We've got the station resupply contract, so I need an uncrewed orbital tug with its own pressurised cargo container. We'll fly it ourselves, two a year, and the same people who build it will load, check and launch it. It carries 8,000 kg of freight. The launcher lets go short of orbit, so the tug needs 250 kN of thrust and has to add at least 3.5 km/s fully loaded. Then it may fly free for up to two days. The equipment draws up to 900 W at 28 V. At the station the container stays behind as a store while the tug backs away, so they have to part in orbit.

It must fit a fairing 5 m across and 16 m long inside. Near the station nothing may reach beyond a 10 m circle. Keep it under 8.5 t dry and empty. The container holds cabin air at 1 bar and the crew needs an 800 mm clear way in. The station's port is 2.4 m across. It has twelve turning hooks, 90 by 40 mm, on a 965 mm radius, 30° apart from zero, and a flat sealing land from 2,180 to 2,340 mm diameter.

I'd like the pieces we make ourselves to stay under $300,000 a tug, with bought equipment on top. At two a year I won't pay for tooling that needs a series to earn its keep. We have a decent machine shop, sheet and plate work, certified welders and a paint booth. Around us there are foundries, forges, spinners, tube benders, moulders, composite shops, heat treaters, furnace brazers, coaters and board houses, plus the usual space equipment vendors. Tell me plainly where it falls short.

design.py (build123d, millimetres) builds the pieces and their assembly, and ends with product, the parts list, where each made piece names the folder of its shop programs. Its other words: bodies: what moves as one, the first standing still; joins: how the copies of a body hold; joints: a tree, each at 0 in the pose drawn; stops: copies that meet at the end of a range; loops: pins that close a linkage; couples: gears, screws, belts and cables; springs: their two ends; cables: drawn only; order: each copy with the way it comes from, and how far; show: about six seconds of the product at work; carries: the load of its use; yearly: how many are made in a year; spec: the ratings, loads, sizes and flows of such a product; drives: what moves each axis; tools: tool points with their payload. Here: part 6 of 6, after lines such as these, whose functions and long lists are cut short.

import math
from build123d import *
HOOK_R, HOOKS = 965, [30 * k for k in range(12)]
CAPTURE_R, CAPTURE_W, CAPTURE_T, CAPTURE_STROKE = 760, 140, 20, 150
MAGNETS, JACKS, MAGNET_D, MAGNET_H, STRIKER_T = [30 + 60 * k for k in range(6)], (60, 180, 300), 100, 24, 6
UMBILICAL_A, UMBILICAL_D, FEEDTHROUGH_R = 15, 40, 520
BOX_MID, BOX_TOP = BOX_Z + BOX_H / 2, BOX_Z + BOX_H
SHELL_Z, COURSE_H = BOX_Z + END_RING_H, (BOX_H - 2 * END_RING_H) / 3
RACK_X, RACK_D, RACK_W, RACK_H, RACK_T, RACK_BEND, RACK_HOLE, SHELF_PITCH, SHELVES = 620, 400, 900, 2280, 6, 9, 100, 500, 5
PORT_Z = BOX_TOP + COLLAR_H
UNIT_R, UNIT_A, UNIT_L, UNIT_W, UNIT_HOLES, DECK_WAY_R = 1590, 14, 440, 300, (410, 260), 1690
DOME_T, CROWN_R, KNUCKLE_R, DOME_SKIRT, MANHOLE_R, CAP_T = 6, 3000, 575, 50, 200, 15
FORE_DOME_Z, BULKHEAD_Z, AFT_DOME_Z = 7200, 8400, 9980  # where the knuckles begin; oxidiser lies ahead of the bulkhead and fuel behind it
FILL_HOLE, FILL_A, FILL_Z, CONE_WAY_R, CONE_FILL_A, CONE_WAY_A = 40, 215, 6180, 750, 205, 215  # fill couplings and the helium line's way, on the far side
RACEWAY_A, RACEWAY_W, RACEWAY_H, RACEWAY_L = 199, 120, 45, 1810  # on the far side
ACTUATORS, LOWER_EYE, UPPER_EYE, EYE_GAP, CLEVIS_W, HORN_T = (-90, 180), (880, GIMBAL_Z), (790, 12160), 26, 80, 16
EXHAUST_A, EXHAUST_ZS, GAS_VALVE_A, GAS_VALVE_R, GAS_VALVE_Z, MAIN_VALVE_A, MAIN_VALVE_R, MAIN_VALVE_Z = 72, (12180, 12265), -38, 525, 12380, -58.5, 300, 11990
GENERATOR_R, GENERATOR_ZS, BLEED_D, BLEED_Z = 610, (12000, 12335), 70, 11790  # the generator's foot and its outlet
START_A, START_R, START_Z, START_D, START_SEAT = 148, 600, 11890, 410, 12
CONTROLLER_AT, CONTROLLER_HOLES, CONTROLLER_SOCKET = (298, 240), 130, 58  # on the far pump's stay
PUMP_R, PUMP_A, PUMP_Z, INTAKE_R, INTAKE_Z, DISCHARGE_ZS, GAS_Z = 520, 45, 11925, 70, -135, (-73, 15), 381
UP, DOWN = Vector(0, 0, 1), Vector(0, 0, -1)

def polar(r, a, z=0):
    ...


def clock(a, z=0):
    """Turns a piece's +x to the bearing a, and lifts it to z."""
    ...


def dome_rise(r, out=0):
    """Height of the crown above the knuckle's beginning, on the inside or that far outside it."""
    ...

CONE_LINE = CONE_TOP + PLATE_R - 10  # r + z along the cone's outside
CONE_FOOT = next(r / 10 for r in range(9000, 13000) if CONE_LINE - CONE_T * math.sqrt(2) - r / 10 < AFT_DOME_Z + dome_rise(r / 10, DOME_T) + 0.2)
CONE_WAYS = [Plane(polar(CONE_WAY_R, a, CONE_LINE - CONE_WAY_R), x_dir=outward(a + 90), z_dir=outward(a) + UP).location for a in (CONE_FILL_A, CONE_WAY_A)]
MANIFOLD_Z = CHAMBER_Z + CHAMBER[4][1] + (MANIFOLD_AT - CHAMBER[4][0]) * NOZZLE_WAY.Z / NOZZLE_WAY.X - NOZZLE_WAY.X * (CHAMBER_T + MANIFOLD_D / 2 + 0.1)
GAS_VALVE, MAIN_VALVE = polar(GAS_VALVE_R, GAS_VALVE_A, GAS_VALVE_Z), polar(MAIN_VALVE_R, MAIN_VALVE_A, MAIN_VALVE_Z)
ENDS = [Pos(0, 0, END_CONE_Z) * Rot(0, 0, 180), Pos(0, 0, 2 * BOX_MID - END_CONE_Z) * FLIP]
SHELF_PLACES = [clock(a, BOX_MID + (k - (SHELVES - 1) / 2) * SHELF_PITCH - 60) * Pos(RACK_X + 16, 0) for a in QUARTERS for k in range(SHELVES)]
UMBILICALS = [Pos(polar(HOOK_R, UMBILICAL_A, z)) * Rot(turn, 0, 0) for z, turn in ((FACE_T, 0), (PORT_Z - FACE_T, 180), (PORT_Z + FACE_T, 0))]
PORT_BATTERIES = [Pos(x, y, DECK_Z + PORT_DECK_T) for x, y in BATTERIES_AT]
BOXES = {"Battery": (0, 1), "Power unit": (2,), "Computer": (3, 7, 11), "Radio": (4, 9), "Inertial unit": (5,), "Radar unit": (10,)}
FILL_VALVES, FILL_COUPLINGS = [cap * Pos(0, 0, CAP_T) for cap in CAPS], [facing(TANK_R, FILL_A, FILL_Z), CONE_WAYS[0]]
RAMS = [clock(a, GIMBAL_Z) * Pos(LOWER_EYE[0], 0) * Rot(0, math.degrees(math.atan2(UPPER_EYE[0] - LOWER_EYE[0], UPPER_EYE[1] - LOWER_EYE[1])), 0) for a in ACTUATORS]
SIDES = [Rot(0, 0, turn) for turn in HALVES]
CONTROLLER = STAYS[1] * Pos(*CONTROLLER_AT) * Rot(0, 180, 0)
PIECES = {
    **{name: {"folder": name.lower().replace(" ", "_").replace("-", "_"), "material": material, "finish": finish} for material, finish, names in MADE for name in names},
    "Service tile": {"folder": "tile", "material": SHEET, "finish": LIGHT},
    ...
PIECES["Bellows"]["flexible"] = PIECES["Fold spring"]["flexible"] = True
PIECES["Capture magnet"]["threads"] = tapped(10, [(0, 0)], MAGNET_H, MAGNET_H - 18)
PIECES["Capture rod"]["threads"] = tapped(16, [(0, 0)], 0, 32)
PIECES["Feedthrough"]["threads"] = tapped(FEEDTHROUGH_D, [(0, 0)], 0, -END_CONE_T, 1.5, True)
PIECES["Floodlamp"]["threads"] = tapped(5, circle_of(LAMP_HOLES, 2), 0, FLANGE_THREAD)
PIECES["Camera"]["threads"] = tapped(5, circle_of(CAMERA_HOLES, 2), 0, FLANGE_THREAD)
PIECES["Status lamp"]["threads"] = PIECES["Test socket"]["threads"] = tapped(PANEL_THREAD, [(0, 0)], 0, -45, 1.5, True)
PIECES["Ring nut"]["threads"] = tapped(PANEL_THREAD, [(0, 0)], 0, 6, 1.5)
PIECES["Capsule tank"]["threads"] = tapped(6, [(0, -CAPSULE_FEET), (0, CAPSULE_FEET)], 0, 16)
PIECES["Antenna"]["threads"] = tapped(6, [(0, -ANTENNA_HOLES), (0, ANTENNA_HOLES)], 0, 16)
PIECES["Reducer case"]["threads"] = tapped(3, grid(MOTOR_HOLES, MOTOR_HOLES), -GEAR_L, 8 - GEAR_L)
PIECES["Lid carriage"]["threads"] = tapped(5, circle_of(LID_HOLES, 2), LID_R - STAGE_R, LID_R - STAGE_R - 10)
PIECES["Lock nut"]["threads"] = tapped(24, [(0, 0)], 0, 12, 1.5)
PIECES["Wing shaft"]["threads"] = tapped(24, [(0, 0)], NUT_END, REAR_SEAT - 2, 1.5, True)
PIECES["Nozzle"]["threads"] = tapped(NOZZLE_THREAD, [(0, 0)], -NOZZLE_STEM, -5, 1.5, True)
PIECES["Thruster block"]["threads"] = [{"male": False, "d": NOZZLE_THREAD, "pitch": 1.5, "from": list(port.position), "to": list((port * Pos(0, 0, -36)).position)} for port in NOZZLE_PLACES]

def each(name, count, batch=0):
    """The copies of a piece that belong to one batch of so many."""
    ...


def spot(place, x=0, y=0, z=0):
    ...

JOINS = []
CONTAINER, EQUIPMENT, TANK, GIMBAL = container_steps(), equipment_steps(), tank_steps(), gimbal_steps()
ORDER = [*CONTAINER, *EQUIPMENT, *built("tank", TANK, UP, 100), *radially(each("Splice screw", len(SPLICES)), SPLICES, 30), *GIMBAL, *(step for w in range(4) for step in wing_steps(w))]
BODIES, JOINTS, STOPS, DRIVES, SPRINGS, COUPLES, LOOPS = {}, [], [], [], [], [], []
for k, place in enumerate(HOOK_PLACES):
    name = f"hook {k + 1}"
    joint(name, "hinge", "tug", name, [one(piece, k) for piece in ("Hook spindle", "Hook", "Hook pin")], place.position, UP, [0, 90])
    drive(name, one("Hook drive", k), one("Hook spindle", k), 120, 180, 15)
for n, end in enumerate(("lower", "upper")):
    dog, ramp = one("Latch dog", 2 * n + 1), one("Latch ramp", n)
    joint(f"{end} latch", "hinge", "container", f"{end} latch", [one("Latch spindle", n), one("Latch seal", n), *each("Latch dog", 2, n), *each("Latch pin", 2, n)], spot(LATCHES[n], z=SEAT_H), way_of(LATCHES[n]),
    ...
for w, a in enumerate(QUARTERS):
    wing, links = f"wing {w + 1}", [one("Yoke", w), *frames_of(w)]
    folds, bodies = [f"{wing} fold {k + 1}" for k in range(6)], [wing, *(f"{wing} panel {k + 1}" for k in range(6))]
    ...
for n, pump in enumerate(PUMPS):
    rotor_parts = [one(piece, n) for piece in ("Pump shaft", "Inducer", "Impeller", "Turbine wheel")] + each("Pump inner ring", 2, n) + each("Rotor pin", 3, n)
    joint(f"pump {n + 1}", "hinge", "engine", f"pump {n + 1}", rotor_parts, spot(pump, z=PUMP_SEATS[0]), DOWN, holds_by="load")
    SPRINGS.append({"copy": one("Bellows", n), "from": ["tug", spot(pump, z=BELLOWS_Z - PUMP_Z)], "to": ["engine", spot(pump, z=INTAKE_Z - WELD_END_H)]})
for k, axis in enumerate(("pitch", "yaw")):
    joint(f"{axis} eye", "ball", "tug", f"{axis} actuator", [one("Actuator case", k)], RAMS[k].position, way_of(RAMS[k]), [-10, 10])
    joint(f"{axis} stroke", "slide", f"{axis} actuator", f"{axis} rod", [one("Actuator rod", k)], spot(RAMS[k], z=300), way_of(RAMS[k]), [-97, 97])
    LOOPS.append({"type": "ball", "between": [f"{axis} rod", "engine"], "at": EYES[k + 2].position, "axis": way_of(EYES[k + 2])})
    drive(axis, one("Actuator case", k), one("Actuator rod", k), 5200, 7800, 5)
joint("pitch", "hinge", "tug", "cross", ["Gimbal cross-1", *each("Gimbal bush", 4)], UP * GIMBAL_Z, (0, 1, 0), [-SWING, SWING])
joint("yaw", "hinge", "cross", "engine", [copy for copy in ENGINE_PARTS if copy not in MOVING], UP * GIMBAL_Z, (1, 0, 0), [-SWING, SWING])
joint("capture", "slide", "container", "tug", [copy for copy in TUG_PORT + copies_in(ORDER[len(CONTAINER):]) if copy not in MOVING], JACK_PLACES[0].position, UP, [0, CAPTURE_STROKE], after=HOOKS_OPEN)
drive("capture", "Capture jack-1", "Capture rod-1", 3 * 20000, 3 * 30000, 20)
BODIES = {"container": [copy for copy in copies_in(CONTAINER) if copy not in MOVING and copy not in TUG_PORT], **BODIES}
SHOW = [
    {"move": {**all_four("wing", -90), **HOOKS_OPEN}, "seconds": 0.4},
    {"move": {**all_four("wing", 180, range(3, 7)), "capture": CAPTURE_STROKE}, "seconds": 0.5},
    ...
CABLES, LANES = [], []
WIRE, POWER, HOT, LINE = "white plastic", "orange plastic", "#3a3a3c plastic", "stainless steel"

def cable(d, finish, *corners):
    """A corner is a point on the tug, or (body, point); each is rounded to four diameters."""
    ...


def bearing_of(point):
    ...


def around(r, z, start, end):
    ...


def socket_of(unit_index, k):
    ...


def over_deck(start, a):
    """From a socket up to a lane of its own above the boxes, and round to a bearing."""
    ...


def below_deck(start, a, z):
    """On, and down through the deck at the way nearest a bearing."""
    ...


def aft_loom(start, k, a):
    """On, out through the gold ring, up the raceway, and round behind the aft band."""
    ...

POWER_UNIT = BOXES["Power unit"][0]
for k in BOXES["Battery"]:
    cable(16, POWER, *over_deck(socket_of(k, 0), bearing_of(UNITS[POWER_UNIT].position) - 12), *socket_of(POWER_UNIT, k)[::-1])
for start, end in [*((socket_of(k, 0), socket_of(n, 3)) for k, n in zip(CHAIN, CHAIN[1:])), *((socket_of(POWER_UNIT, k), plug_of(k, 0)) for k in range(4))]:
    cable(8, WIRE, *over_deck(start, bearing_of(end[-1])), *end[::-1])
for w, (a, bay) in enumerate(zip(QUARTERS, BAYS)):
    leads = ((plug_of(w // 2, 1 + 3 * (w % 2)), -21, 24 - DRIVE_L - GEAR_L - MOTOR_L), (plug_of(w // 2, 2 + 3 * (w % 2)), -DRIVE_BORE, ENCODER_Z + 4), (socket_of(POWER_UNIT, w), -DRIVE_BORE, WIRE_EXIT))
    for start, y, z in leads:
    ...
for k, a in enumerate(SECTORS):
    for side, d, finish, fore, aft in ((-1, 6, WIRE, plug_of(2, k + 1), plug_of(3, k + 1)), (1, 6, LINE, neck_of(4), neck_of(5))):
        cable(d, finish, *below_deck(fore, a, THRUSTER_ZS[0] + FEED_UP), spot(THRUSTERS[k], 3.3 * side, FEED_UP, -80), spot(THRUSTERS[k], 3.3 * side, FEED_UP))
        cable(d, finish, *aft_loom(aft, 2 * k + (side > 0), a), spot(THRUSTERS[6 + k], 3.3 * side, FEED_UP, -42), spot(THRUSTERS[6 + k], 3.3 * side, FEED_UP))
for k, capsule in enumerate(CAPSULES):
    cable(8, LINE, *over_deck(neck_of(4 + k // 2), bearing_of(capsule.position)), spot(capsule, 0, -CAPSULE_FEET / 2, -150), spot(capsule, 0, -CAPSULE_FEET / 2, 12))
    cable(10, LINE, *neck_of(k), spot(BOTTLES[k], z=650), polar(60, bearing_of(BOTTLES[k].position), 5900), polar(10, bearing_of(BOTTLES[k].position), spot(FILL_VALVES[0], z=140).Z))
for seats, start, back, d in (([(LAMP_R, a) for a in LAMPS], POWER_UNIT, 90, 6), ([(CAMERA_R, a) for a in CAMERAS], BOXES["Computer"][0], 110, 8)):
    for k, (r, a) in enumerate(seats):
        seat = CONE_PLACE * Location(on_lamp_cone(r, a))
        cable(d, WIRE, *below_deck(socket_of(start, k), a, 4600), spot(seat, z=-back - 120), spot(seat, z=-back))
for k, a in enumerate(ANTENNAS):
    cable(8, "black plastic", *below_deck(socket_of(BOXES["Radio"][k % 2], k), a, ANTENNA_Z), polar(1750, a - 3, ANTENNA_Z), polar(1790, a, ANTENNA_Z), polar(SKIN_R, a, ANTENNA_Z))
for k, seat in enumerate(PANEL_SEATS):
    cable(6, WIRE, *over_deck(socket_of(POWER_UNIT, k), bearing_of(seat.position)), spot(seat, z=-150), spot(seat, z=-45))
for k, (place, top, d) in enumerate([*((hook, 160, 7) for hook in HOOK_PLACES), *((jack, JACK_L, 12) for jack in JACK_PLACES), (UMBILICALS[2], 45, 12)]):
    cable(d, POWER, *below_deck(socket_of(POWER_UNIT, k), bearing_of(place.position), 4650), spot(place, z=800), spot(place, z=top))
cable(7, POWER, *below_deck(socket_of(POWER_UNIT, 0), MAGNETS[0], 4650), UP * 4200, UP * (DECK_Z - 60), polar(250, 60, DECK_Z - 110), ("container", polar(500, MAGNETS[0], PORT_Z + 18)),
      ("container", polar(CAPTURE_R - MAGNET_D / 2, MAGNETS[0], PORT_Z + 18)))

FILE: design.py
for a in MAGNETS[:-1]:
    cable(5, POWER, *(("container", point) for point in [polar(CAPTURE_R + 30, a + 3, PORT_Z + 14), *around(CAPTURE_R + 50, PORT_Z + 14, a + 6, a + 54), polar(CAPTURE_R + 30, a + 57, PORT_Z + 14)]))
AIR_UNIT = SHELF_PLACES[SHELVES - 1] * Pos(RACK_D / 2, 0, 180)
for place, end, z in zip(UMBILICALS, ENDS, (SHELL_Z - 135, BOX_TOP - 15)):
    through = spot(end, 0, FEEDTHROUGH_R)
    corners = [spot(place, z=45), polar(HOOK_R, UMBILICAL_A, z), Vector(through.X, through.Y, z), Vector(through.X, through.Y, AIR_UNIT.position.Z + 90), spot(AIR_UNIT, z=90), AIR_UNIT.position]
    cable(8, POWER, *(("container", point) for point in corners))


def up_the_cone(start, k, a, to=620):
    """On, over the aft dome and up between two ribs of the thrust cone."""
    return [*aft_loom(start, k, a), *(polar(r, a, AFT_DOME_Z + dome_rise(r, DOME_T) + 25) for r in (1650, 1450, 1200)), *(polar(r, a, CONE_LINE - r + 25) for r in (CONE_FOOT, to))]


for k, (a, axis) in enumerate(zip(ACTUATORS, ("pitch", "yaw"))):
    along = [spot(clock(a), *point) for point in ((590, -26, 11310), (815, -26, 11505), (850, -54, 11540), (860, -54, 11680))]
    port = [(f"{axis} actuator", spot(RAMS[k], x, 0, z)) for x, z in ((-100, 140), (-100, 200), (-62, 200))]
    cable(8, HOT, *up_the_cone(socket_of(POWER_UNIT, k), 12 + k, a - 5, 580), *along, *port)
cable(10, HOT, *up_the_cone(socket_of(POWER_UNIT, 2), 14, 255, 400), polar(400, 255, 11520), *(("engine", spot(CONTROLLER, x, -y, 30)) for x, y in ((-60, 230), (0, 170), (0, CONTROLLER_SOCKET))))


def valve_port(n, a, z):
    return [polar(r, a, spot(FILL_VALVES[n], z=z).Z) for r in (36, 300)]


for n, (coupling, a) in enumerate(zip(FILL_COUPLINGS, (FILL_A, CONE_FILL_A))):
    cable(25, LINE, spot(coupling, z=-60), spot(coupling, z=-160), *valve_port(n, a, 50)[::-1])
cable(5, WIRE, *over_deck(socket_of(BOXES["Computer"][1], 1), 150), *valve_port(0, 150, 95)[::-1])
for k, (d, finish, start, x, z) in enumerate(((8, LINE, [*valve_port(0, RACEWAY_A, 95), polar(1200, RACEWAY_A, 6000)], -2.7, 95), (5, WIRE, socket_of(BOXES["Computer"][1], 2), 4.2, 80))):
    cable(d, finish, *up_the_cone(start, 15 + k, CONE_WAY_A, CONE_WAY_R + 60), spot(CONE_WAYS[1], x, 0, 35), spot(CONE_WAYS[1], x, 0, -50), *valve_port(1, CONE_WAY_A + 20 * k, z)[::-1])

for k, place in enumerate(PORT_BATTERIES):
    cable(12, POWER, *below_deck(socket_of(POWER_UNIT, k), 120, 4650), *(spot(place, -120, UNIT_W / 2 + y, z) for y, z in ((70, 800), (70, 60), (10, 60))))

# The oxidiser and start gas lines go round under the injector and up behind the bleed pipe; the valves' leads go round the chamber, above its hoops.
for d, r, a, z, start in ((12, 210, 289, 12110, [polar(MAIN_VALVE_R + out, MAIN_VALVE_A + 180, up) for out, up in ((60, BLEED_Z), (110, BLEED_Z), (110, 11655), (-90, 11655))]),
                          (16, 235, 284, 12135, [polar(START_R - 70, START_A, START_Z - 193), polar(500, START_A + 2, 11640), polar(300, START_A + 6, 11690)])):
    behind = [polar(GENERATOR_R - 20, MAIN_VALVE_A + (a - 301) * 0.9, up) for up in (BLEED_Z, z)]
    under_it = around(r, 11690, bearing_of(start[-1]) + 14, a - 10)
    neck = polar(GENERATOR_R, MAIN_VALVE_A, z)
    cable(d, LINE, *(("engine", point) for point in [*start, *under_it, polar(330, a, 11700), *behind, neck + (behind[1] - neck).normalized() * 46]))
for k, (a, corners) in enumerate((
    (MAIN_VALVE_A - 18, [polar(480, MAIN_VALVE_A, 12100), polar(GENERATOR_R - 46, MAIN_VALVE_A, 12100)]),
    (GAS_VALVE_A, [polar(GAS_VALVE_R, GAS_VALVE_A, MANIFOLD_Z - z) for z in (180, 135)]),
    (MAIN_VALVE_A, [MAIN_VALVE + UP * z for z in (110, 58)]),
    (MAIN_VALVE_A + 180, [spot(SIDES[1], *(MAIN_VALVE + UP * z)) for z in (110, 58)]),
    (GAS_VALVE_A + 180, [polar(GAS_VALVE_R, GAS_VALVE_A + 180, MANIFOLD_Z - z) for z in (180, 135)]),
    (START_A + 4, [polar(START_R - out, START_A, START_Z + out) for out in (180, 145)]),
)):
    socket, z = [spot(CONTROLLER, 12 * (k - 2.5), CONTROLLER_SOCKET + up, 32) for up in (0, 57)], 12030 + 8 * (k % 3 if k < 3 else 5 - k)
    cable(6, HOT, *(("engine", point) for point in [*socket, *around(210, z, PUMP_A + 190 + (12 if k < 3 else -12), a), *corners]))

FREIGHT_KG = 8000
product = {
    "name": "Orbital tug with cargo container",
    "yearly": 2,
    "pieces": PIECES,
    "bodies": BODIES,
    "joins": [pair for pair in JOINS if pair[2]],
    "joints": JOINTS,
    "stops": STOPS,
    "loops": LOOPS,
    "couples": COUPLES,
    "springs": SPRINGS,
    "drives": DRIVES,
    "tools": [{"on": "Rack shelf-3", "at": UP * BOX_MID, "payload_kg": FREIGHT_KG}],
    "carries": [{"on": each("Rack shelf", 4 * SHELVES), "newtons": round(9.81 * FREIGHT_KG)}],
    "cables": CABLES,
    "order": ORDER,
    "show": SHOW,
    "spec": {
        "grams": 7_680_000,
        "size": [8860, 8860, 14250],
        "volts": 28,
        "watts": 900,
        "loads": [{"in": "Shell course-2", "bar": 1}, {"in": "Aft barrel-1", "bar": 2}, {"on": "Injector-1", "newtons": 250_000, "way": DOWN}],
    },
}
